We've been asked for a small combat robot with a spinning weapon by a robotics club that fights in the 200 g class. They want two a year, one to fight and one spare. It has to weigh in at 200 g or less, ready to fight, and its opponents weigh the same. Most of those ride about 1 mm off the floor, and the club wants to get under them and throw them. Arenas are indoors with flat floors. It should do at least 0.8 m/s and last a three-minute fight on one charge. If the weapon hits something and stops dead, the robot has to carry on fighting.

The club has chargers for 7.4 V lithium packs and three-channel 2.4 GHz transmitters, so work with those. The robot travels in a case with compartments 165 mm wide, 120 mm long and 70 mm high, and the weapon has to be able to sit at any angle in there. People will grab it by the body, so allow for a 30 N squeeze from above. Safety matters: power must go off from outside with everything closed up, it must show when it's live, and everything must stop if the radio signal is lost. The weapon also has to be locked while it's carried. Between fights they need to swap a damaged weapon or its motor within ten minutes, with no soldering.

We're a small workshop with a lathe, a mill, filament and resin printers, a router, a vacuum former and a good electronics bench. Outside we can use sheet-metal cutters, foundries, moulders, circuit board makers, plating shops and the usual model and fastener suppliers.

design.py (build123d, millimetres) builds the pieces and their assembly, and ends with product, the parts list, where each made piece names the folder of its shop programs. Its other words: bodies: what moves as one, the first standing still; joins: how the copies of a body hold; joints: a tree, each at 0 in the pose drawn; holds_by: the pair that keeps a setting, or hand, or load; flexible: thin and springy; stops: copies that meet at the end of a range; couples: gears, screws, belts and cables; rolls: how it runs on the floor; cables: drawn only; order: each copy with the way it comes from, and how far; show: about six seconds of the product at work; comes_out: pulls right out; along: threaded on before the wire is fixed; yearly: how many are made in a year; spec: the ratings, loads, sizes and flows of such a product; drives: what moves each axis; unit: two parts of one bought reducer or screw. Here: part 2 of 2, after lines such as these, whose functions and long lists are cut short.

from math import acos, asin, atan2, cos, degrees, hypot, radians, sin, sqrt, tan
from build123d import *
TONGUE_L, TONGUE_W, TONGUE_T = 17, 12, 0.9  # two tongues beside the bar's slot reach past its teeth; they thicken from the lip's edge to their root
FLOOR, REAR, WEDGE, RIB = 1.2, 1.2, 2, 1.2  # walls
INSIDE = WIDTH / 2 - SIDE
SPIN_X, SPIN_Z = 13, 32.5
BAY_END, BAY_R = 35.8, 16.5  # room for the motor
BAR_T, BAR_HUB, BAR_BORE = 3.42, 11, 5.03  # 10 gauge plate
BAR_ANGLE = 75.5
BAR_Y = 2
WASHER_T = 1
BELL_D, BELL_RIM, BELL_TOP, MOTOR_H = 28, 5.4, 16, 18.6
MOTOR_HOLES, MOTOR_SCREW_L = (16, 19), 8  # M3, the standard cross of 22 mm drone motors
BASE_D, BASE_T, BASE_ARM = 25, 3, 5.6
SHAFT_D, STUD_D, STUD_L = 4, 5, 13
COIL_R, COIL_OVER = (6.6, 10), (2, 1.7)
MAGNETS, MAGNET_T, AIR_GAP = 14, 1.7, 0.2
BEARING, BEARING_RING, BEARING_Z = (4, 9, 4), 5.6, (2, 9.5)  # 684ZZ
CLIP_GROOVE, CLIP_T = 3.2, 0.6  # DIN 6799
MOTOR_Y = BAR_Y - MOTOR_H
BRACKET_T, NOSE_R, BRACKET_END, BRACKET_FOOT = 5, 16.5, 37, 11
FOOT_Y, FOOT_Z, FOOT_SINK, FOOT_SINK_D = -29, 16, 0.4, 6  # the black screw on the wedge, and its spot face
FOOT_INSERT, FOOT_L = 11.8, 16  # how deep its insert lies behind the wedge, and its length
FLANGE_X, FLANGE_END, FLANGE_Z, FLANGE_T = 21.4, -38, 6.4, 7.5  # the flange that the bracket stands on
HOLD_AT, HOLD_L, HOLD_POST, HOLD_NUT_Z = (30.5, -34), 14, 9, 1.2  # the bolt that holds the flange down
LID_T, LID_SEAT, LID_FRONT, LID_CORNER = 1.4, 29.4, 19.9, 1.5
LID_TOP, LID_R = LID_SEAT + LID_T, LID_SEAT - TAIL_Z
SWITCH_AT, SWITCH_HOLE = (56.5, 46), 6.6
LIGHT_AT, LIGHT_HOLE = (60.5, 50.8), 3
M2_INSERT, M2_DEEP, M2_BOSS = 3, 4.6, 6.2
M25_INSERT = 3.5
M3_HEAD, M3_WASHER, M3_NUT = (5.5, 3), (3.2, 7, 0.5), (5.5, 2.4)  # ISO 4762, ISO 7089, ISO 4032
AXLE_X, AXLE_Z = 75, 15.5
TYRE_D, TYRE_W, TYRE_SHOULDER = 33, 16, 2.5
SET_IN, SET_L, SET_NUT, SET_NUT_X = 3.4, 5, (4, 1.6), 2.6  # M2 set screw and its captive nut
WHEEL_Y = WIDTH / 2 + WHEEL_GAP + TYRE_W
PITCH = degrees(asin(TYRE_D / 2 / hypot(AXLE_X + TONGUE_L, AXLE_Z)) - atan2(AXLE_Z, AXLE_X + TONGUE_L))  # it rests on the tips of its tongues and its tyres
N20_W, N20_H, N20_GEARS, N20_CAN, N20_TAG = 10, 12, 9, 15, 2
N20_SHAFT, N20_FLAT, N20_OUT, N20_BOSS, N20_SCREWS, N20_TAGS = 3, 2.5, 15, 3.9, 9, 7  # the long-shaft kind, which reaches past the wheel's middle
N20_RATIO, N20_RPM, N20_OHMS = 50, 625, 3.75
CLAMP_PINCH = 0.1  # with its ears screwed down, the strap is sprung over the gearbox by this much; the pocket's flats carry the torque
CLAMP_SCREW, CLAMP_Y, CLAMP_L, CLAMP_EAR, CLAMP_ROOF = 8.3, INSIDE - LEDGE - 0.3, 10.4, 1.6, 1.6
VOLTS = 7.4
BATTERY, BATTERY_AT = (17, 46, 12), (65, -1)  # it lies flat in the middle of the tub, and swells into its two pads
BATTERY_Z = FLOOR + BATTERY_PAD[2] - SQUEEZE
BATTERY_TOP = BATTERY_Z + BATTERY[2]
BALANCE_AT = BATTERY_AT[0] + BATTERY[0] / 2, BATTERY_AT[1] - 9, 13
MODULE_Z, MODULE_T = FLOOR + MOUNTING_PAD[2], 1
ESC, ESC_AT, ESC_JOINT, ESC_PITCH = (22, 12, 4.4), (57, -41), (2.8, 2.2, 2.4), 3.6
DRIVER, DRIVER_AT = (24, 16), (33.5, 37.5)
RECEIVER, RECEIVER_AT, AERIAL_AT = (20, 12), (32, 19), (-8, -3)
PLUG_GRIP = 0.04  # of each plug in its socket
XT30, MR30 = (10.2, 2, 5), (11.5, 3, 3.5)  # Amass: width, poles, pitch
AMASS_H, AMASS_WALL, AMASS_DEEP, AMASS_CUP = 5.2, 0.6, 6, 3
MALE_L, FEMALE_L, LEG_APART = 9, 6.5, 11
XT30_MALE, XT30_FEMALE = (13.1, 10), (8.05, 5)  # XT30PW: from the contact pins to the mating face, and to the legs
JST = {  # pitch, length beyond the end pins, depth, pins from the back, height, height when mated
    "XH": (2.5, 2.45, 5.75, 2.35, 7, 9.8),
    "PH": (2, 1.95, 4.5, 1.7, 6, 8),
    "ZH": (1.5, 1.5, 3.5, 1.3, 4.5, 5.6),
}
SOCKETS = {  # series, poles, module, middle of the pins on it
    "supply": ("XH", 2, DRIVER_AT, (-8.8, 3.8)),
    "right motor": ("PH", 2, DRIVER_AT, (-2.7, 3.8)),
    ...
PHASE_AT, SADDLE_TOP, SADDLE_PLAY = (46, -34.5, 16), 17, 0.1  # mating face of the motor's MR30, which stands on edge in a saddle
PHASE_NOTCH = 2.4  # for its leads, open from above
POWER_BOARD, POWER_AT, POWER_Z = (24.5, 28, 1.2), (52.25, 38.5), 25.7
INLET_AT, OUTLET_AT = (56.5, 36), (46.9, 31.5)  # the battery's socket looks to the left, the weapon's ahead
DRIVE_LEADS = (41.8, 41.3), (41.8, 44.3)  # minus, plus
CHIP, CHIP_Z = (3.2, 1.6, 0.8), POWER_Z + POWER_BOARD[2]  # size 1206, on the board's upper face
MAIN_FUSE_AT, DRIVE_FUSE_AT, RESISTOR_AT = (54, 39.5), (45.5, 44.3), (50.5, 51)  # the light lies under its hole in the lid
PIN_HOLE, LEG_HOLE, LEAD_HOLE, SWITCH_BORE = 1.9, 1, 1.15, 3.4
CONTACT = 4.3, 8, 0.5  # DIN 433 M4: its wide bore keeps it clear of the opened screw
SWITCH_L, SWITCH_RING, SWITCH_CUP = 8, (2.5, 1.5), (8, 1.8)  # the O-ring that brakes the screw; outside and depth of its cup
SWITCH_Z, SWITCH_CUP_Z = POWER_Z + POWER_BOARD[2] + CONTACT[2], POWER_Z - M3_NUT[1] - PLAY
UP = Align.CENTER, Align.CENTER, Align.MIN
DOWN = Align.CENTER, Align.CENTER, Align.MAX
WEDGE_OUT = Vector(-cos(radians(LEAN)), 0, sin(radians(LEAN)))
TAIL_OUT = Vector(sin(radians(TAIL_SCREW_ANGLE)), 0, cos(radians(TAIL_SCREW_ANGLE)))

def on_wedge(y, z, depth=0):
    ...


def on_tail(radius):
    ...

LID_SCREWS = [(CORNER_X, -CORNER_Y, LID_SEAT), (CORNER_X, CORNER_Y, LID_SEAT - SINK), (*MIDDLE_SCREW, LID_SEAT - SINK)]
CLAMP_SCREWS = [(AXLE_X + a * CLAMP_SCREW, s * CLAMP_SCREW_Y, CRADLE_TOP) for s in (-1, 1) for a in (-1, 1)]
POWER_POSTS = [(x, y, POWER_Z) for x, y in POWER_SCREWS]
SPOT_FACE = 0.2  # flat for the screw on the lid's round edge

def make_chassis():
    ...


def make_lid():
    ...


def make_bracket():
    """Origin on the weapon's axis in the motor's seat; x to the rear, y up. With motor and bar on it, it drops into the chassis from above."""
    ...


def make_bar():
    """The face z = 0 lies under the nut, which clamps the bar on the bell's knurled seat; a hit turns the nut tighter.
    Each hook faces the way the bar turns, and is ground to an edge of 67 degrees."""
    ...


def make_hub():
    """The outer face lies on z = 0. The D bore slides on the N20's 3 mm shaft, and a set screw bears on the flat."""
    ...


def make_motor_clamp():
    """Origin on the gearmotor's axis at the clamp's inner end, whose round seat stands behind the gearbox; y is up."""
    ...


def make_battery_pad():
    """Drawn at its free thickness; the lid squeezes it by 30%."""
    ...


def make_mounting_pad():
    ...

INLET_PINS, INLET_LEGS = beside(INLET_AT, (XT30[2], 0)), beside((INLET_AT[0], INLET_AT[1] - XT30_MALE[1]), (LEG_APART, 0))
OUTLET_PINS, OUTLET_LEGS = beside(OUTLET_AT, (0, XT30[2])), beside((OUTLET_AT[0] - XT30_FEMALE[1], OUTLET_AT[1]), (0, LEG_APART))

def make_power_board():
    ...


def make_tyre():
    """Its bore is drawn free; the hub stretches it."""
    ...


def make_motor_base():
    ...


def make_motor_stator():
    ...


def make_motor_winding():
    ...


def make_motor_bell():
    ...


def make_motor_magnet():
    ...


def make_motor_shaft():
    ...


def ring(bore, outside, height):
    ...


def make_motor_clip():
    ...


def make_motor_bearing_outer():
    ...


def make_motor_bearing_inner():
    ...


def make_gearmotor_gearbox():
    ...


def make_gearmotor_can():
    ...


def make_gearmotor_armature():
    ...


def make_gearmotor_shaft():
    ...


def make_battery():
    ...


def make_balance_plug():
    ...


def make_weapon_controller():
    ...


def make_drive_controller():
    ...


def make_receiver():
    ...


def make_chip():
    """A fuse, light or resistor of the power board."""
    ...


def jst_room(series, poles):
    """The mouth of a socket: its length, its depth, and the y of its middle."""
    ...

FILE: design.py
def jst_socket(series, poles):
    (length, depth, y), height = jst_room(series, poles), JST[series][4]
    with BuildPart() as socket:
        with Locations((0, y, 0)):
            Box(length + 1, depth + 1, height, align=UP)
        with Locations((0, y, 1.5)):
            Box(length, depth, height, align=UP, mode=Mode.SUBTRACT)
        with Locations((0, y + depth / 2, 2.5)):
            Box(1.2, 2, height, align=UP, mode=Mode.SUBTRACT)  # keyway
    return socket.part


def jst_plug(series, poles):
    (length, depth, y), height, mated = jst_room(series, poles), *JST[series][4:6]
    with BuildPart() as plug:
        with Locations((0, y, 1.5)):
            Box(length + PLUG_GRIP, depth + PLUG_GRIP, mated - 1.5, align=UP)
        chamfer(plug.edges().group_by(Axis.Z)[0], 0.3)
        with Locations((0, y, mated)):
            Box(length + 1, depth, 0.8, align=DOWN)  # grip
        with Locations((0, y + depth / 2, 2.7)):
            Box(1, 1, height - 2.7, align=UP)  # key
    return plug.part


def make_supply_socket():
    return jst_socket(*SOCKETS["supply"][:2])


def make_supply_plug():
    return jst_plug(*SOCKETS["supply"][:2])


def make_motor_socket():
    return jst_socket(*SOCKETS["left motor"][:2])


def make_motor_plug():
    return jst_plug(*SOCKETS["left motor"][:2])


def make_receiver_socket():
    return jst_socket(*SOCKETS["weapon"][:2])


def make_receiver_plug():
    return jst_plug(*SOCKETS["weapon"][:2])


def make_sense_socket():
    return jst_socket(*SOCKETS["sense"][:2])


def make_sense_plug():
    return jst_plug(*SOCKETS["sense"][:2])


def amass_section(series, less=0):
    """Two chamfered corners key the XT30 and the MR30."""
    with BuildSketch() as section:
        Rectangle(series[0] - 2 * less, AMASS_H - 2 * less)
        chamfer(section.vertices().group_by(Axis.X)[0], 1)
    return section.sketch


def amass_half(series, male, on_board=None):
    """Origin on the mating face: the male's shell stands on it, and takes the nose of the female, whose body hangs under it. A board lies toward +y."""
    (_, poles, pitch), end, s = series, MALE_L if male else -FEMALE_L, 1 if male else -1
    with BuildPart() as half:
        extrude(amass_section(series), amount=end)
        if male:
            extrude(amass_section(series, AMASS_WALL), amount=AMASS_DEEP, mode=Mode.SUBTRACT)
        else:
            extrude(amass_section(series, AMASS_WALL - PLUG_GRIP / 2), amount=AMASS_DEEP)
        if on_board:
            pins, legs = s * on_board[0], s * (on_board[0] - on_board[1])
            with GridLocations(pitch, 0, poles, 1):
                with Locations((0, 0, (end + pins) / 2)):
                    Box(1.6, 1.6, abs(pins - end))
                with Locations(Plane((0, -0.9, pins), z_dir=(0, 1, 0))):
                    Cylinder(PIN_HOLE / 2 - 0.05, AMASS_H / 2 + 3.2, align=UP)
            with GridLocations(LEG_APART, 0, 2, 1):
                with Locations(Plane((0, AMASS_H / 2, legs), x_dir=(1, 0, 0), z_dir=(0, 1, 0))):
                    Box(1.4, 2, 3, align=DOWN)
                    Cylinder(LEG_HOLE / 2 - 0.05, 2.3, align=UP)
        else:
            with Locations((0, 0, end + s * AMASS_CUP / 2)):
                with GridLocations(pitch, 0, poles, 1):
                    Cylinder(1.5, AMASS_CUP)  # sleeved solder cups
    return half.part


def make_battery_socket():
    return amass_half(XT30, True, XT30_MALE)


def make_battery_plug():
    return amass_half(XT30, False)


def make_weapon_socket():
    return amass_half(XT30, False, XT30_FEMALE)


def make_weapon_plug():
    return amass_half(XT30, True)


def make_phase_socket():
    return amass_half(MR30, False)


def make_phase_plug():
    return amass_half(MR30, True)


# Bought: standard fasteners

def cap_screw(d, length, head, key):
    with BuildPart() as screw:
        Cylinder(head / 2, d, align=UP)
        Cylinder(d / 2, length, align=DOWN)
        chamfer(screw.edges().group_by(Axis.Z)[-1], 0.08 * d)
        chamfer(screw.edges().group_by(Axis.Z)[0], 0.12 * d)
        with BuildSketch(Plane.XY.offset(d)):
            RegularPolygon(key / 2, 6, major_radius=False)
        extrude(amount=-0.55 * d, mode=Mode.SUBTRACT)
    return screw.part


def domed_screw(d, length, head, edge, height, crown):
    with BuildPart() as screw:
        with BuildSketch(Plane.XZ):
            with BuildLine():
                Polyline((crown / 2, height), (0, height), (0, -length), (0.38 * d, -length), (d / 2, 0.12 * d - length), (d / 2, 0), (head / 2, 0), (head / 2, edge))
                RadiusArc((head / 2, edge), (crown / 2, height), -head / 2)
            make_face()
        revolve(axis=Axis.Z)
    return screw.part


def make_m2_screw():
    return cap_screw(2, 5, 3.8, 1.5)


def make_motor_screw():
    return cap_screw(3, MOTOR_SCREW_L, M3_HEAD[0], 2.5)


def make_flange_screw():
    return cap_screw(3, HOLD_L, M3_HEAD[0], 2.5)


def make_bracket_screw():
    with BuildPart() as screw:
        add(domed_screw(2.5, FOOT_L, 4.7, 0.2, 1.4, 1.9))
        with BuildSketch(Plane.XY.offset(1.4)):
            RegularPolygon(0.75, 6, major_radius=False)
        extrude(amount=-0.9, mode=Mode.SUBTRACT)
    return screw.part


def make_switch_screw():
    with BuildPart() as screw:
        add(domed_screw(3, SWITCH_L, 5.6, 1.1, 2.4, 3.2))
        with Locations((0, 0, 2.4)):
            with PolarLocations(0, 2, 0, 180):
                Box(3, 0.7, 1.4, align=DOWN, mode=Mode.SUBTRACT)
    return screw.part


def hexagon(flats, height, bore):
    corner = flats / sqrt(3)
    with BuildPart() as nut:
        with BuildSketch():
            RegularPolygon(flats / 2, 6, major_radius=False)
        extrude(amount=height)
        with BuildSketch(Plane.XZ):
            Polygon((bore / 2, 0), (flats / 2 - 0.05, 0), (corner + 0.05, flats / 16), (corner + 0.05, height - flats / 16), (flats / 2 - 0.05, height), (bore / 2, height), align=None)
        revolve(axis=Axis.Z, mode=Mode.INTERSECT)
    return nut.part


def make_bar_nut():
    with BuildPart() as nut:
        add(hexagon(8, 4.7, STUD_D))
        with Locations((0, 0, 4.7)):
            add(ring(STUD_D, 7.5, 1.5))
        chamfer(nut.edges().group_by(Axis.Z)[-1].sort_by(SortBy.LENGTH)[-1], 0.55)
    return nut.part


def make_m3_nut():
    return hexagon(*M3_NUT, 3)


def make_set_nut():
    return hexagon(*SET_NUT, 2)


def make_set_screw():
    with BuildPart() as screw:
        Cylinder(1, SET_L, align=DOWN)
        chamfer(screw.edges().group_by(Axis.Z)[0], 0.24)
        with BuildSketch():
            RegularPolygon(0.45, 6, major_radius=False)
        extrude(amount=-1.5, mode=Mode.SUBTRACT)
    return screw.part


def make_bar_washer():
    return ring(5.3, 10, WASHER_T)


def make_contact_washer():
    return ring(*CONTACT)


def make_m3_washer():
    return ring(*M3_WASHER)


def make_switch_ring():
    """Drawn free; the screw's shank squeezes it by a sixth."""
    bore, cord = SWITCH_RING
    with BuildPart() as seal:
        Torus((bore + cord) / 2, cord / 2)
    return seal.part


def insert(d, outside, length):
    with BuildPart() as brass:
        Cylinder(outside / 2, length, align=DOWN)
        Hole(d / 2)
    return brass.part


def make_m2_insert():
    return insert(2, M2_INSERT, 3)


def make_bracket_insert():
    return insert(2.5, M25_INSERT, 4)


# Places
TILT = Rot(0, -PITCH, 0)
BODY = Pos(0, 0, TONGUE_L * sin(radians(PITCH))) * TILT
MOTOR = BODY * Plane((SPIN_X, MOTOR_Y, SPIN_Z), x_dir=(1, 0, 0), z_dir=(0, 1, 0)).location
BELL = MOTOR * Rot(0, 0, -BAR_ANGLE)
BRACKET = BODY * Plane((SPIN_X, MOTOR_Y, SPIN_Z), x_dir=(1, 0, 0), z_dir=(0, -1, 0)).location
BAR = BRACKET * Location((0, 0, -MOTOR_H - BAR_T), (0, 0, BAR_ANGLE))
GEARMOTORS = [BODY * Plane((AXLE_X, s * INSIDE, AXLE_Z), x_dir=(-s, 0, 0), z_dir=(0, s, 0)).location for s in (-1, 1)]
WHEELS = [place * Location((0, 0, WHEEL_Y - INSIDE), (180, 0, 0)) for place in GEARMOTORS]
SET_AXES = [place * Plane((0, 0, TYRE_W - SET_IN), x_dir=(0, 0, 1), z_dir=(1, 0, 0)).location for place in WHEELS]
POWER = BODY * Pos(*POWER_AT, POWER_Z)
SOCKET = {name: BODY * Location((module[0] + x, module[1] + y, MODULE_Z + MODULE_T), (0, 0, 90)) for name, (_, _, module, (x, y)) in SOCKETS.items()}
CHANNELS = "throttle", "steering", "weapon"
PLUG_Z = POWER_Z - AMASS_H / 2
INLET = BODY * Plane((INLET_AT[0], INLET_AT[1] - XT30_MALE[0], PLUG_Z), x_dir=(-1, 0, 0), z_dir=(0, 1, 0)).location
OUTLET = BODY * Plane((OUTLET_AT[0] - XT30_FEMALE[0], OUTLET_AT[1], PLUG_Z), x_dir=(0, -1, 0), z_dir=(-1, 0, 0)).location
PHASES = BODY * Plane(PHASE_AT, x_dir=(0, 0, -1), z_dir=(0, 1, 0)).location
MOTOR_SCREWS = [BRACKET * Pos(0, s * MOTOR_HOLES[1] / 2, BRACKET_T) for s in (1, -1)]
HOLD = BODY * Pos(*HOLD_AT, FLANGE_Z + FLANGE_T + M3_WASHER[2])

if __name__ == "__main__":
    m2_screw, m2_insert, motor_screw, m3_washer, m3_nut = make_m2_screw(), make_m2_insert(), make_motor_screw(), make_m3_washer(), make_m3_nut()
    magnet, outer, inner = make_motor_magnet(), make_motor_bearing_outer(), make_motor_bearing_inner()
    gearbox, can, armature, shaft = make_gearmotor_gearbox(), make_gearmotor_can(), make_gearmotor_armature(), make_gearmotor_shaft()
    hub, tyre, clamp, battery_pad, mounting_pad = make_hub(), make_tyre(), make_motor_clamp(), make_battery_pad(), make_mounting_pad()
    motor_socket, motor_plug, set_nut, set_screw = make_motor_socket(), make_motor_plug(), make_set_nut(), make_set_screw()
    receiver_socket, receiver_plug = make_receiver_socket(), make_receiver_plug()
    assembly = Compound(children=[
        BODY * make_chassis(),  # Chassis-1
        BODY * make_lid(),  # Lid-1
        BRACKET * make_bracket(),  # Bracket-1
        *[BODY * Pos(*at) * m2_insert for at in LID_SCREWS + CLAMP_SCREWS + POWER_POSTS],  # Insert
        BODY * on_tail(LID_R).location * m2_insert,  # Insert-10
        BODY * Pos(*LID_SCREWS[0][:2], LID_TOP) * m2_screw,  # Lid screw-1
        BODY * on_tail(LID_R + LID_T - SPOT_FACE).location * m2_screw,  # Lid screw-2
        *[BODY * Pos(x, y, z + LID_T) * m2_screw for x, y, z in LID_SCREWS[1:]],  # Sunk lid screw
        BODY * on_wedge(FOOT_Y, FOOT_Z, FOOT_INSERT).location * make_bracket_insert(),  # Bracket insert-1
        BODY * on_wedge(FOOT_Y, FOOT_Z, FOOT_SINK).location * make_bracket_screw(),  # Bracket screw-1
        HOLD * make_flange_screw(),  # Flange screw-1
        BODY * Pos(*HOLD_AT, HOLD_NUT_Z) * m3_nut,  # Flange nut-1
        *[place * motor_screw for place in MOTOR_SCREWS],  # Motor screw
        *[place * Pos(0, 0, -M3_WASHER[2]) * m3_washer for place in (*MOTOR_SCREWS, HOLD)],  # Washer
        MOTOR * make_motor_base(),  # Motor base-1
        MOTOR * make_motor_stator(),  # Motor stator-1
        MOTOR * make_motor_winding(),  # Motor winding-1
        *[MOTOR * Pos(0, 0, z) * outer for z in BEARING_Z],  # Motor bearing outer
        *[MOTOR * Pos(0, 0, z) * inner for z in BEARING_Z],  # Motor bearing inner
        BELL * make_motor_bell(),  # Motor bell-1
        *[BELL * Rot(0, 0, k * 360 / MAGNETS) * magnet for k in range(MAGNETS)],  # Motor magnet
        BELL * make_motor_shaft(),  # Motor shaft-1
        BELL * Pos(0, 0, BEARING_Z[0] - CLIP_T) * make_motor_clip(),  # Motor clip-1
        BAR * make_bar(),  # Bar-1
        BELL * Pos(0, 0, MOTOR_H + BAR_T) * make_bar_washer(),  # Bar washer-1
        BELL * Pos(0, 0, MOTOR_H + BAR_T + WASHER_T) * make_bar_nut(),  # Bar nut-1
        *[place * gearbox for place in GEARMOTORS],  # Gearmotor gearbox
        *[place * can for place in GEARMOTORS],  # Gearmotor can
        *[place * armature for place in GEARMOTORS],  # Gearmotor armature
        *[place * shaft for place in GEARMOTORS],  # Gearmotor shaft
        *[place * Pos(0, -CLAMP_PINCH, CLAMP_Y - CLAMP_L - INSIDE) * clamp for place in GEARMOTORS],  # Motor clamp
        *[BODY * Pos(x, y, z + CLAMP_EAR) * m2_screw for x, y, z in CLAMP_SCREWS],  # Clamp screw
        *[place * hub for place in WHEELS],  # Hub
        *[place * Pos(0, 0, SET_NUT_X) * set_nut for place in SET_AXES],  # Set nut
        *[place * Pos(0, 0, N20_FLAT - N20_SHAFT / 2 + SET_L) * set_screw for place in SET_AXES],  # Set screw
        *[place * tyre for place in WHEELS],  # Tyre
        POWER * make_power_board(),  # Power board-1
        INLET * make_battery_socket(),  # Battery socket-1
        INLET * make_battery_plug(),  # Battery plug-1
        OUTLET * make_weapon_socket(),  # Weapon socket-1
        OUTLET * make_weapon_plug(),  # Weapon plug-1
        PHASES * make_phase_socket(),  # Phase socket-1
        PHASES * make_phase_plug(),  # Phase plug-1
        BODY * Location((*SWITCH_AT, POWER_Z), (180, 0, 0)) * m3_nut,  # Switch nut-1
        BODY * Pos(*SWITCH_AT, SWITCH_Z - CONTACT[2]) * make_contact_washer(),  # Contact washer-1
        BODY * Location((*MAIN_FUSE_AT, CHIP_Z), (0, 0, 90)) * make_chip(),  # Main fuse-1
        BODY * Pos(*DRIVE_FUSE_AT, CHIP_Z) * make_chip(),  # Drive fuse-1
        BODY * Pos(*LIGHT_AT, CHIP_Z) * make_chip(),  # Power light-1
        BODY * Pos(*RESISTOR_AT, CHIP_Z) * make_chip(),  # Light resistor-1
        BODY * Pos(*SWITCH_AT, SWITCH_Z) * make_switch_screw(),  # Switch screw-1
        BODY * Pos(*SWITCH_AT, SWITCH_CUP_Z - SWITCH_CUP[1] + SWITCH_RING[1] / 2) * make_switch_ring(),  # Switch ring-1
        *[BODY * Pos(x, y, z + POWER_BOARD[2]) * m2_screw for x, y, z in POWER_POSTS],  # Board screw
        *[BODY * Location((*at, FLOOR), (0, 0, turn)) * mounting_pad for at, turn in ((ESC_AT, 90), (RECEIVER_AT, 0), (DRIVER_AT, 0))],  # Mounting pad
        BODY * Location((*ESC_AT, MODULE_Z), (0, 0, 90)) * make_weapon_controller(),  # Weapon controller-1
        BODY * Pos(*DRIVER_AT, MODULE_Z) * make_drive_controller(),  # Drive controller-1
        SOCKET["supply"] * make_supply_socket(),  # Supply socket-1
        SOCKET["supply"] * make_supply_plug(),  # Supply plug-1
        *[SOCKET[name] * motor_socket for name in ("left motor", "right motor")],  # Motor socket
        *[SOCKET[name] * motor_plug for name in ("left motor", "right motor")],  # Motor plug
        BODY * Pos(*RECEIVER_AT, MODULE_Z) * make_receiver(),  # Receiver-1
        *[SOCKET[name] * receiver_socket for name in CHANNELS],  # Receiver socket
        *[SOCKET[name] * receiver_plug for name in CHANNELS],  # Receiver plug
        SOCKET["sense"] * make_sense_socket(),  # Sense socket-1
        SOCKET["sense"] * make_sense_plug(),  # Sense plug-1
        *[BODY * Pos(*BATTERY_AT, z) * battery_pad for z in (FLOOR, BATTERY_TOP)],  # Battery pad
        BODY * Pos(*BATTERY_AT, BATTERY_Z) * make_battery(),  # Battery-1
        BODY * Location(BALANCE_AT, (0, 0, -90)) * make_balance_plug(),  # Balance plug-1
    ])


def at(*point):
    """A point of the chassis, as it stands on the floor."""
    return [round(v, 4) for v in (BODY * Pos(*point)).position]


def shift(*move):
    """A move along the axes of the chassis, as it stands on the floor."""
    return [round(v, 4) for v in (TILT * Pos(*move)).position]


def way(*direction):
    return shift(*Vector(*direction).normalized())


def copies(name, *numbers):
    return [f"{name}-{k}" for k in numbers]


def lead(d, colour, *stations):
    """A silicone lead through stations (point, direction) of the chassis."""
    return {"d": d, "finish": f"{colour} rubber", "through": [["chassis", at(*p), way(*w)] for p, w in stations]}


def pole(name, k):
    """Where the lead of pole k leaves a plug of the drive controller or the receiver."""
    series, poles, module, (x, y) = SOCKETS[name]
    return module[0] + x, module[1] + y + (k - (poles - 1) / 2) * JST[series][0], MODULE_Z + MODULE_T + JST[series][5]


def joint(end, k):
    """The top of a soldered joint of the weapon controller, from the front; its phases lie at end -1."""
    return ESC_AT[0] + (k - 1) * ESC_PITCH, ESC_AT[1] + end * (ESC[0] - ESC_JOINT[0]) / 2, MODULE_Z + 1.6 + ESC_JOINT[2]


BACK, AHEAD, RIGHT, LEFT, RISE, FALL = (1, 0, 0), (-1, 0, 0), (0, 1, 0), (0, -1, 0), (0, 0, 1), (0, 0, -1)
TAG_Y = INSIDE - N20_GEARS - N20_CAN - N20_TAG / 2
PACK_END = BATTERY_AT[1] - BATTERY[1] / 2


def battery_lead(colour, k):
    """From the pack's left end, back over its top and ahead of its pad, to the plug; the loop lets the plug be drawn."""
    x, z, pin = BATTERY_AT[0] - 2 + 2.5 * k, BATTERY_Z + BATTERY[2] / 2 + 1, INLET_PINS[k][0]
    bend, lane, cup = (PLUG_Z - z) / 2, INLET_AT[0] - 1 + 2.4 * k, INLET_AT[1] - XT30_MALE[0] - FEMALE_L - AMASS_CUP
    return lead(1.6, colour, ((x, PACK_END, z), LEFT), ((x - 1.5, PACK_END - bend, z + bend), (-0.4, 0, 1)), ((x - 4.5, PACK_END, PLUG_Z), (-0.4, 1, 0)),
                ((lane, PACK_END + 12, PLUG_Z), RIGHT), ((pin, cup, PLUG_Z), RIGHT))


def balance_lead(colour, k):
    side, z = BALANCE_AT[0], BALANCE_AT[2] + (k - 1) * JST["XH"][0]
    return lead(0.7, colour, ((side - 2.4, PACK_END, z), LEFT), ((side - 0.2, PACK_END - 2.2, z), BACK), ((side + 2, PACK_END, z), RIGHT), ((side + 2, BALANCE_AT[1] - 3.75, z), RIGHT))


def weapon_supply(colour, k):
    """From its plug round over the receiver, and between well and battery to the controller."""
    cup, y, turn, lane = OUTLET_AT[0] - XT30_FEMALE[0] - MALE_L - AMASS_CUP, OUTLET_PINS[k][1], 18.4 - 2 * k, 52.6 - 2.2 * k
    x, end, z = joint(1, 2 - k)
    return lead(1.6, colour, ((cup, y, PLUG_Z), AHEAD), ((cup - 5.5 - 2 * k, (y + turn) / 2, 20.4), (0, -1, -0.4)), ((cup + 0.5, turn, 17.4), (1, 0, -0.2)), ((lane - 8, turn, 15.4), (1, 0, -0.1)),
                ((lane, turn - 8, 14), LEFT), ((lane, -16, 14), LEFT), (((lane + x) / 2, end + 5.4, 12.6), (0.5, -0.8, -0.4)), ((x, end, z), (0.1, -0.2, -1)))


def drive_supply(colour, k):
    (x, y), (px, py, pz) = DRIVE_LEADS[k], pole("supply", k)
    return lead(1.2, colour, ((x, y, POWER_Z), FALL), ((x - 4.5, y, POWER_Z - 4.5), AHEAD), ((px + 5, py, POWER_Z - 5), (-1, 0, -0.1)), ((px, py, pz + 2), FALL), ((px, py, pz), FALL))


def motor_phase(k):
    """Out between two arms of the motor's base, behind the bell and through the notch in the bay's wall, to its plug."""
    side, y, lane, z = (1 - k) * 1.05, MOTOR_Y + 3.4, MOTOR_Y + PHASE_NOTCH / 2, PHASE_AT[2] + 0.4 + (k - 1) * 1.8
    start = lambda r, lift=0: (SPIN_X + r * 0.7 - side, y + lift, SPIN_Z - r * 0.7 - side)
    return lead(1.4, "black", (start(COIL_R[0] + 0.6, 1), (1, -0.4, -1)), (start(14), (1, 0, -1)), ((BAY_END - 3, lane, z), BACK), ((BRACKET_END + 2.5, lane, z), BACK),
                ((PHASE_AT[0], PHASE_AT[1] + MALE_L + AMASS_CUP, PHASE_AT[2] + (k - 1) * MR30[2]), LEFT))


def controller_phase(k):
    (x, y, z), top = joint(-1, k), PHASE_AT[2] + (k - 1) * MR30[2]
    return lead(1.4, "black", ((PHASE_AT[0], PHASE_AT[1] - FEMALE_L - AMASS_CUP, top), LEFT), ((PHASE_AT[0] + 4.2 + k, y + 0.8, top - 0.8), (1, -0.35, -0.4)), ((x, y, z), FALL))


def from_driver(name, k, lane, z):
    """Up from its plug, and back under the power board into the gap between battery and right gearmotor."""
    px, py, pz = pole(name, k)
    return ((px, py, pz), RISE), ((px + z - pz, py, z), BACK), ((52, lane + 7, z), (1, -0.7, 0)), ((66, lane, z), BACK)


def left_motor_lead(colour, k):
    """Behind the battery to its tag."""
    lane, z, x, tag = 23.6 + 1.2 * k, AXLE_Z - 0.8, AXLE_X + 7, AXLE_Z + (k - 0.5) * N20_TAGS
    return lead(0.9, colour, *from_driver("left motor", k, lane, z), ((x - 5, lane, z), BACK), ((x + 1.2 * k, 18, z), LEFT), ((x + 1.2 * k, 6 - TAG_Y, tag), LEFT), ((AXLE_X + 0.75, -TAG_Y, tag), AHEAD))


def right_motor_lead(colour, k):
    tag = AXLE_Z + (k - 0.5) * N20_TAGS
    return lead(0.9, colour, *from_driver("right motor", k, 26.4 + 1.2 * k, AXLE_Z + 0.8), ((AXLE_X - 0.75, TAG_Y, tag), BACK))


def receiver_lead(colour, name, k):
    """From the drive controller's edge over to its plug."""
    px, py, pz = pole(name, k)
    x, y, top = px + 1.2 * (k - 1), DRIVER_AT[1] - DRIVER[1] / 2 + 1, pz + 5.4 - 1.1 * k
    return lead(0.7, colour, ((x, y, MODULE_Z + MODULE_T), RISE), ((x, y, pz), RISE), (((x + px) / 2, (y + py) / 2, top), LEFT), ((px, py, pz), FALL))


def signal_lead(colour, k):
    """From the weapon controller along the floor to the receiver."""
    (x, y, z), (px, py, pz), side = joint(1, 0), pole("weapon", k), 0.5 * (k - 1)
    return lead(0.7, colour, ((x + side, y + ESC_JOINT[0] / 2, z - 0.7), RIGHT), ((50.4 + side, -18, z - 0.7), RIGHT), ((49 + side, 6, z), RIGHT), ((48 + side, py - 5, pz + 1), (-0.3, 0.8, 0.5)),
                ((px + 3.4, py, pz + 3.4), AHEAD), ((px, py, pz), FALL))


def sense_lead():
    """From the drive's fused plus pad, under the weapon's socket and leads, to its plug; its minus is the receiver's own."""
    (x, y), (px, py, pz) = DRIVE_LEADS[1], pole("sense", 1)
    return lead(0.7, "red", ((x, y, POWER_Z), FALL), ((x, y - 6, POWER_Z - 7), LEFT), ((px + 2.5, py + 6, pz + 5), (-0.3, -1, -0.3)), ((px, py, pz), FALL))


WEAPON_MOTOR = "brushless outrunner motor 2206, 2300 KV, shaft 5, 7.4 V 15 A"  # 15 A is its peak at spin-up; it runs on about 2 A
GEARMOTOR = "N20 gearbox 50:1 with its high-power brushed motor, 6 V 1.6 A, 625 rpm, shaft 3 x 15"
PACK = "lithium polymer pack 2S, 7.4 V 300 mAh 75C, with balance lead"
DRIVE_UNIT = "dual brushed speed controller module 2 x 2 A, 2S, with mixer, 5 V regulator, signal-loss stop and JST sockets"
RADIO = "radio receiver module 2.4 GHz, 3 channels, 5 V 30 mA, with failsafe, voltage telemetry and JST sockets"
OLIVE, AMBER, BRASS, BRIGHT, BLACK = "#635e3c plastic", "#e8b820 plastic", "brass", "stainless steel", "blackened steel"
MOTOR_FIXED = ["Motor base-1", "Motor stator-1", "Motor winding-1", *copies("Motor bearing outer", 1, 2)]
MOTOR_TURNING = ["Motor bell-1", "Motor shaft-1", "Motor clip-1", *copies("Motor bearing inner", 1, 2), *copies("Motor magnet", *range(1, MAGNETS + 1))]
PLUGS = {"Supply": (1,), "Motor": (1, 2), "Receiver": (1, 2, 3), "Sense": (1,)}
CHIPS = ["Main fuse-1", "Drive fuse-1", "Power light-1", "Light resistor-1"]
SIDES = ("left", 1, -1), ("right", 2, 1)
WEAPON_RPM = 2300 * VOLTS


def unit(name, material, finish, grams, **more):
    return {"bought": name, "material": material, "finish": finish, "grams": grams, **more}


def gearmotor(k):
    return [f"Gearmotor {part}-{k}" for part in ("gearbox", "can", "armature", "shaft")]


def put(names, direction, travel):
    return {"put": names, "from": way(*direction), "travel": travel}


product = {
    "name": "Combat robot with a vertical bar spinner, 200 g",
    "yearly": 2,
    "pieces": {
        "Chassis": {"folder": "chassis", "material": "PETG", "finish": OLIVE},
        "Lid": {"folder": "lid", "material": "PETG", "finish": "#ecd521 plastic"},
        "Bracket": {"folder": "bracket", "material": "PETG", "finish": OLIVE},
        "Bar": {"folder": "bar", "material": "wear steel 450 HB", "finish": BLACK},
        "Hub": {"folder": "hub", "material": "PETG", "finish": "#7c3558 plastic"},
        "Motor clamp": {"folder": "motor_clamp", "material": "PETG", "finish": OLIVE, "flexible": True},
        "Battery pad": {"folder": "battery_pad", "material": "foam", "finish": "dark grey foam"},
        "Mounting pad": {"folder": "mounting_pad", "material": "foam", "finish": "dark grey foam"},
        "Power board": {"folder": "power_board", "material": "FR4", "finish": "green plastic"},
        "Tyre": unit("hollow model tyre 33 x 16 for a 21.5 rim", "rubber", "black rubber", 4.7),
        "Motor base": unit(WEAPON_MOTOR, "aluminium 7075", "black anodised", 2.8, threads=[
            {"male": False, "d": 3, "pitch": 0.5, "from": [x, y, 0], "to": [x, y, BASE_T]}
            for s in (-0.5, 0.5) for x, y in ((s * MOTOR_HOLES[0], 0), (0, s * MOTOR_HOLES[1]))]),
        "Motor stator": unit(WEAPON_MOTOR, "silicon steel", "#2b2f2c paint", 6.2),
        "Motor winding": unit(WEAPON_MOTOR, "enamelled copper", "#8a4424 paint", 5),
        "Motor bearing outer": unit(WEAPON_MOTOR, "bearing steel", "steel", 0.65),
        "Motor bearing inner": unit(WEAPON_MOTOR, "bearing steel", "steel", 0.3),
        "Motor bell": unit(WEAPON_MOTOR, "aluminium and steel", "#262628 paint", 6.2),
        "Motor magnet": unit(WEAPON_MOTOR, "neodymium", "#3a3a3c paint", 0.32),
        "Motor shaft": unit(WEAPON_MOTOR, "titanium", "steel", 2.2, threads=[
            {"male": True, "d": STUD_D, "pitch": 0.8, "from": [0, 0, MOTOR_H + BAR_T - 1], "to": [0, 0, MOTOR_H + STUD_L]}]),
        "Motor clip": unit(WEAPON_MOTOR, "spring steel", BLACK, 0.1),
        "Gearmotor gearbox": unit(GEARMOTOR, "brass and steel", BRASS, 3.1),
        "Gearmotor can": unit(GEARMOTOR, "steel", "zinc steel", 3.7),
        "Gearmotor armature": unit(GEARMOTOR, "copper on steel", "copper", 1.7),
        "Gearmotor shaft": unit(GEARMOTOR, "steel", "steel", 1.3),
        "Battery": unit(PACK, "pouch cells", "#b9bcc2 plastic", 16.5),
        "Balance plug": unit(PACK, "nylon", "white plastic", 0.3),  # it hangs on its three leads, tucked beside the pack
        "Weapon controller": unit("brushless speed controller module 20 A, 2S to 4S, with current limit, stall protection, signal-loss stop and brake", "FR4", "#1d2a44 plastic", 3),
        "Drive controller": unit(DRIVE_UNIT, "FR4", "#1d2a44 plastic", 1.2),
        "Supply socket": unit(DRIVE_UNIT, "nylon and brass", "white plastic", 0.25),  # JST B2B-XH-A, 3 A
        "Motor socket": unit(DRIVE_UNIT, "nylon and brass", "white plastic", 0.12),  # JST B2B-PH-K, 2 A
        "Receiver": unit(RADIO, "FR4", "black plastic", 0.8),
        "Receiver socket": unit(RADIO, "nylon and brass", "white plastic", 0.08),  # JST B3B-ZR, 1 A
        "Sense socket": unit(RADIO, "nylon and brass", "white plastic", 0.06),  # JST B2B-ZR, 1 A
        "Battery socket": unit("XT30PW-M board socket, 15 A, 30 A peak", "nylon and brass", AMBER, 1),
        "Battery plug": unit("XT30U-F plug, 15 A, 30 A peak", "nylon and brass", AMBER, 0.8),
        "Weapon socket": unit("XT30PW-F board socket, 15 A, 30 A peak", "nylon and brass", AMBER, 1),
        "Weapon plug": unit("XT30U-M plug, 15 A, 30 A peak", "nylon and brass", AMBER, 0.7),
        "Phase socket": unit("MR30-F socket, 15 A, 30 A peak", "nylon and brass", AMBER, 1.1),
        "Phase plug": unit("MR30-M plug, 15 A, 30 A peak", "nylon and brass", AMBER, 1),
        "Supply plug": unit("JST XHP-2 plug, 3 A", "nylon and brass", "white plastic", 0.15),
        "Motor plug": unit("JST PHR-2 plug, 2 A", "nylon and brass", "white plastic", 0.1),
        "Receiver plug": unit("JST ZHR-3 plug, 1 A", "nylon and brass", "white plastic", 0.06),
        "Sense plug": unit("JST ZHR-2 plug, 1 A", "nylon and brass", "white plastic", 0.04),
        "Switch screw": {"bought": f"ISO7045 M3x{SWITCH_L}", "material": "brass", "finish": BRASS},
        "Switch ring": {"bought": "ORING {}x{}".format(*SWITCH_RING), "material": "rubber NBR", "finish": "black rubber"},
        "Switch nut": {"bought": "ISO4032 M3", "material": "brass", "finish": BRASS},
        "Contact washer": unit("brass washer DIN 433, 4.3 x 8 x 0.5", "brass", BRASS, 0.15),
        "Main fuse": unit("chip fuse 1206, 20 A, 32 V", "ceramic", "white plastic", 0.01),
        "Drive fuse": unit("chip fuse 1206, 3 A, 32 V", "ceramic", "white plastic", 0.01),
        "Power light": unit("red chip LED 1206, 2 V 3 mA", "FR4", "red plastic", 0.01),  # fed from behind the switch
        "Light resistor": unit("chip resistor 1206, 1.8 kilohm", "ceramic", "black plastic", 0.01),
        "Insert": {"bought": "INSERT M2x3", "finish": BRASS},
        "Bracket insert": {"bought": "INSERT M2.5x4", "finish": BRASS},
        "Lid screw": {"bought": "ISO4762 M2x5", "finish": BRIGHT},
        "Sunk lid screw": {"bought": "ISO4762 M2x5", "finish": BLACK},
        "Clamp screw": {"bought": "ISO4762 M2x5", "finish": BRIGHT},
        "Board screw": {"bought": "ISO4762 M2x5", "finish": BRIGHT},
        "Bracket screw": {"bought": f"ISO7380 M2.5x{FOOT_L}", "finish": BLACK},  # fitted with a thread lock that suits plastics
        "Flange screw": {"bought": f"ISO4762 M3x{HOLD_L}", "finish": BRIGHT},  # likewise
        "Flange nut": {"bought": "ISO4032 M3", "finish": BRIGHT},
        "Motor screw": {"bought": f"ISO4762 M3x{MOTOR_SCREW_L}", "finish": BRIGHT},  # enters the base by the 3 that the motor allows; 0.3 N m and thread lock
        "Washer": {"bought": "ISO7089 M3", "finish": BLACK},  # under the motor screws it is let in flush, and spreads their clamp on the plastic
        "Set screw": {"bought": f"ISO4026 M2x{SET_L}", "finish": BLACK},  # fitted with thread lock
        "Set nut": {"bought": "ISO4032 M2", "finish": BRIGHT},
        "Bar washer": {"bought": "ISO7089 M5", "finish": "zinc steel"},
        "Bar nut": {"bought": "ISO7040 M5", "finish": "zinc steel"},
    },

    "bodies": {
        "chassis": ["Chassis-1"],
        **{f"{side} wheel": [f"{part}-{k}" for part in ("Hub", "Tyre", "Set nut", "Set screw", "Gearmotor shaft")] for side, k, _ in SIDES},
        **{f"{side} armature": [f"Gearmotor armature-{k}"] for side, k, _ in SIDES},
        "weapon": [*MOTOR_TURNING, "Bar-1", "Bar washer-1", "Bar nut-1"],
        "switch": ["Switch screw-1"],
    },
    "joins": [
        *[[name, "Chassis-1", "press"] for name in copies("Insert", *range(1, 11))],  # knurled, and melted in with a hot iron
        ["Bracket insert-1", "Bracket-1", "press"],  # melted in likewise
        *[[f"Tyre-{k}", f"Hub-{k}", "press"] for k in (1, 2)],  # stretched over the rim's two ridges
        *[[name, "Power board-1", "solder"] for name in ("Battery socket-1", "Weapon socket-1", "Switch nut-1", "Contact washer-1", *CHIPS)],
        *[[f"{name} plug-1", f"{name} socket-1", "press"] for name in ("Battery", "Weapon", "Phase")],  # held by their sprung contacts, and pulled by hand
        *[[f"{name} plug-{k}", f"{name} socket-{k}", "press"] for name, numbers in PLUGS.items() for k in numbers],  # held by their friction locks
        ["Phase socket-1", "Chassis-1", "glue"],  # a dab of hot glue
        *[[name, "Chassis-1", "glue"] for name in (*copies("Mounting pad", 1, 2, 3), "Battery pad-1")], ["Battery pad-2", "Lid-1", "glue"],  # all five pads are self-adhesive
        *[[f"{name}-1", f"Mounting pad-{k}", "glue"] for k, name in enumerate(("Weapon controller", "Receiver", "Drive controller"), 1)],
    ],
    "joints": [
        *[{"name": f"{side} {part}", "type": "hinge", "on": "chassis", "moves": f"{side} {part}", "at": at(AXLE_X, s * INSIDE, AXLE_Z), "axis": [0, -1, 0]}
          for part in ("wheel", "armature") for side, _, s in SIDES],
        {"name": "weapon", "type": "hinge", "on": "chassis", "moves": "weapon", "at": at(SPIN_X, BAR_Y, SPIN_Z), "axis": [0, 1, 0]},
        {"name": "main switch", "type": "screw", "on": "chassis", "moves": "switch", "at": at(*SWITCH_AT, SWITCH_Z), "axis": way(*RISE), "pitch": 0.5,
         "range": [0, 4320], "comes_out": True, "holds_by": ["Switch screw-1", "Switch ring-1"]},  # off is two turns out, with the head level with the lid; it comes out after twelve
    ],
    "stops": [{"joint": "main switch", "at": 0, "between": ["Switch screw-1", "Contact washer-1"]}],
    "couples": [{"follows": f"{side} armature", "drive": f"{side} wheel", "ratio": N20_RATIO, "between": [f"Gearmotor armature-{k}", f"Gearmotor shaft-{k}"], "unit": True}
                for side, k, _ in SIDES],
    "drives": [  # none has a brake of its own: its controller shorts the windings
        *[{"joint": f"{side} wheel", "by": [f"Gearmotor can-{k}", f"Gearmotor armature-{k}"], "rated": 0.025, "peak": 0.106, "speed": 6 * N20_RPM, "brake": False}
          for side, k, _ in SIDES],
        {"joint": "weapon", "by": ["Motor stator-1", "Motor bell-1"], "rated": 0.04, "peak": 0.062, "speed": round(6 * WEAPON_RPM), "brake": False},
    ],
    "rolls": {"along": [-1, 0, 0], "wheels": [["left wheel", "Tyre-1"], ["right wheel", "Tyre-2"]]},
    # Rails and what hangs on them; no cable crosses a turning joint. Every lead is soldered on the bench, and plugged in the tub.
    #   7.4 V, 18 A at most: battery, 20 AWG leads, XT30, power board, 20 A fuse against a short. Its screw switch breaks the plus of everything, and is the stop.
    #   7.4 V switched, 15 A at spin-up and about 2 A at speed: power board, XT30, 20 AWG leads, weapon controller, 22 AWG phase leads, MR30, weapon motor.
    #     The controller's limit is set to 15 A, and it shuts off when the bar is jammed. The power light takes 3 mA.
    #   7.4 V switched, 2.6 A with both wheels stalled: power board, 3 A fuse, 22 AWG leads, XH plug, drive controller (2 A a side), PH plugs, 26 AWG leads, gearmotors.
    #   5 V, 30 mA: the drive controller's regulator feeds the receiver by the throttle's ZH plug. Steering and weapon have a ZH plug each.
    #   7.4 V switched, under 1 mA: power board, 3 A fuse, 30 AWG sense lead, two-pole ZH plug, the receiver's voltage input.
    #   When the signal is lost the receiver stops its pulses, and both controllers stop their motors. Nothing cuts out when the pack sags under a spin-up:
    #     the radio warns of a low pack, which is changed after each fight and charged outside
    "cables": [
        *[make_lead(colour, k) for make_lead in (battery_lead, weapon_supply) for k, colour in enumerate(("red", "black"))],
        *[balance_lead(colour, k) for k, colour in enumerate(("black", "blue", "red"))],
        *[make_lead(k) for make_lead in (motor_phase, controller_phase) for k in range(3)],
        *[make_lead(colour, k) for make_lead in (drive_supply, left_motor_lead, right_motor_lead) for k, colour in enumerate(("black", "red"))],
        *[receiver_lead(colour, "throttle", k) for k, colour in enumerate(("black", "red", "white"))],
        receiver_lead("black", "steering", 0), receiver_lead("yellow", "steering", 2),
        signal_lead("black", 0), signal_lead("white", 2),
        lead(0.8, "grey", ((RECEIVER_AT[0] + AERIAL_AT[0], RECEIVER_AT[1] + AERIAL_AT[1], MODULE_Z + MODULE_T + 1.4), RISE), ((20, 17, 8), (-1, 0.5, 0)), ((15, 24, 8), RIGHT), ((15, 50, 8), RIGHT)),  # aerial, whose end is free
        sense_lead(),
    ],
    "order": [
        {"put": ["Chassis-1"]},
        put(copies("Insert", *range(1, 10)), RISE, 35),
        put(["Insert-10"], TAIL_OUT, 10),
        put(["Flange nut-1"], FALL, 8),
        {"put": gearmotor(2), "path": [shift(0, -25, 0), shift(0, 0, 30)]},
        {"put": gearmotor(1), "path": [shift(0, 18, 0), shift(0, 0, 30)]},
        put(copies("Motor clamp", 1, 2), RISE, 20),
        put(copies("Clamp screw", 1, 2, 3, 4), RISE, 22),
        {"group": "weapon", "steps": [
            {"put": ["Bracket-1"]}, put(["Bracket insert-1"], WEDGE_OUT, 25), put(MOTOR_FIXED + MOTOR_TURNING, RIGHT, 20),
            put(copies("Washer", 1, 2), LEFT, 30), put(copies("Motor screw", 1, 2), LEFT, 30),
            put(["Bar-1"], RIGHT, 20), put(["Bar washer-1"], RIGHT, 12), put(["Bar nut-1"], RIGHT, 12)]},
        put(["@weapon"], RISE, 50),  # balanced first; its leads drop into their notch
        put(["Bracket screw-1"], WEDGE_OUT, 25),
        put(["Washer-3"], RISE, 40),
        put(["Flange screw-1"], RISE, 45),
        put(["Mounting pad-1", "Mounting pad-3", "Battery pad-1"], RISE, 35),
        {"put": ["Mounting pad-2"], "path": [shift(0, 0, 7), shift(4, 0, 0), shift(0, 0, 30)]},
        {"put": ["Receiver-1", *copies("Receiver socket", 1, 2, 3), "Sense socket-1"], "path": [shift(0, 0, 7), shift(4, 0, 0), shift(0, 0, 30)]},
        put(["Drive controller-1", "Supply socket-1", *copies("Motor socket", 1, 2)], RISE, 35),
        put(["Weapon controller-1", "Phase socket-1"], RISE, 35),
        {"put": ["Phase plug-1"], "path": [shift(0, AMASS_DEEP + 0.5, 0), shift(0, 0, 25)]},
        put(["Switch ring-1"], RISE, 12),
        {"group": "power board", "steps": [{"put": ["Power board-1"]}, put(["Battery socket-1", "Weapon socket-1", "Switch nut-1"], FALL, 10), put(["Contact washer-1", *CHIPS], RISE, 5)]},
        put(["@power board"], RISE, 20),
        put(copies("Board screw", 1, 2), RISE, 12),
        put(["Switch screw-1"], RISE, 12),  # it is left open until the robot is in the arena
        put([f"{name} plug-{k}" for name, numbers in PLUGS.items() for k in numbers], RISE, 30),
        {"put": ["Weapon plug-1"], "path": [shift(-AMASS_DEEP - 0.3, 0, 0), shift(0, -10, -1), shift(4.5, 0, 0), shift(0, 0, 16)]},
        *[step for side, k, s in SIDES for step in (
            {"group": f"{side} hub", "steps": [{"put": [f"Hub-{k}"]}, put([f"Set nut-{k}"], (0, -s, 0), 8)]},
            put([f"@{side} hub"], (0, s, 0), 12), put([f"Set screw-{k}"], (-s, 0, 0), 14), put([f"Tyre-{k}"], (0, s, 0), 20))],  # the tyre then hides the set screw
        put(["Battery-1", "Balance plug-1"], RISE, 30),
        {"put": ["Battery plug-1"], "path": [shift(0, -AMASS_DEEP - 0.5, 0), shift(0, 0, 15)]},  # with the lid off it lies free above the pack, to be pinched
        {"group": "lid", "steps": [{"put": ["Lid-1"]}, put(["Battery pad-2"], FALL, 12)]},
        put(["@lid"], RISE, 45),
        put(["Lid screw-1", *copies("Sunk lid screw", 1, 2)], RISE, 12),
        put(["Lid screw-2"], TAIL_OUT, 10),
    ],
    "show": [
        {"move": {"weapon": 720}, "seconds": 1.5},
        {"move": {"weapon": 3240, "roll": 120}, "seconds": 2, "steady": True},
        {"move": {"weapon": 4680, "roll": 40}, "seconds": 1.2, "steady": True},
        {"move": {"weapon": 6480, "roll": 160}, "seconds": 1.3, "steady": True},
    ],
    "spec": {
        "grams": 198.4,
        "volts": VOLTS,
        "loads": [
            {"joint": "weapon", "newton_metres": 0.062},
            {"on": "Bar-1", "newtons": 250, "way": [0.5, 0, -0.87]},  # a hit that stops the bar dead: its whole momentum, 0.26 N s at the tooth, taken up by the bracket's spring
            {"on": "Lid-1", "newtons": 30, "way": [0, 0, -1]},  # a hand that grips the robot
        ],
    },
}
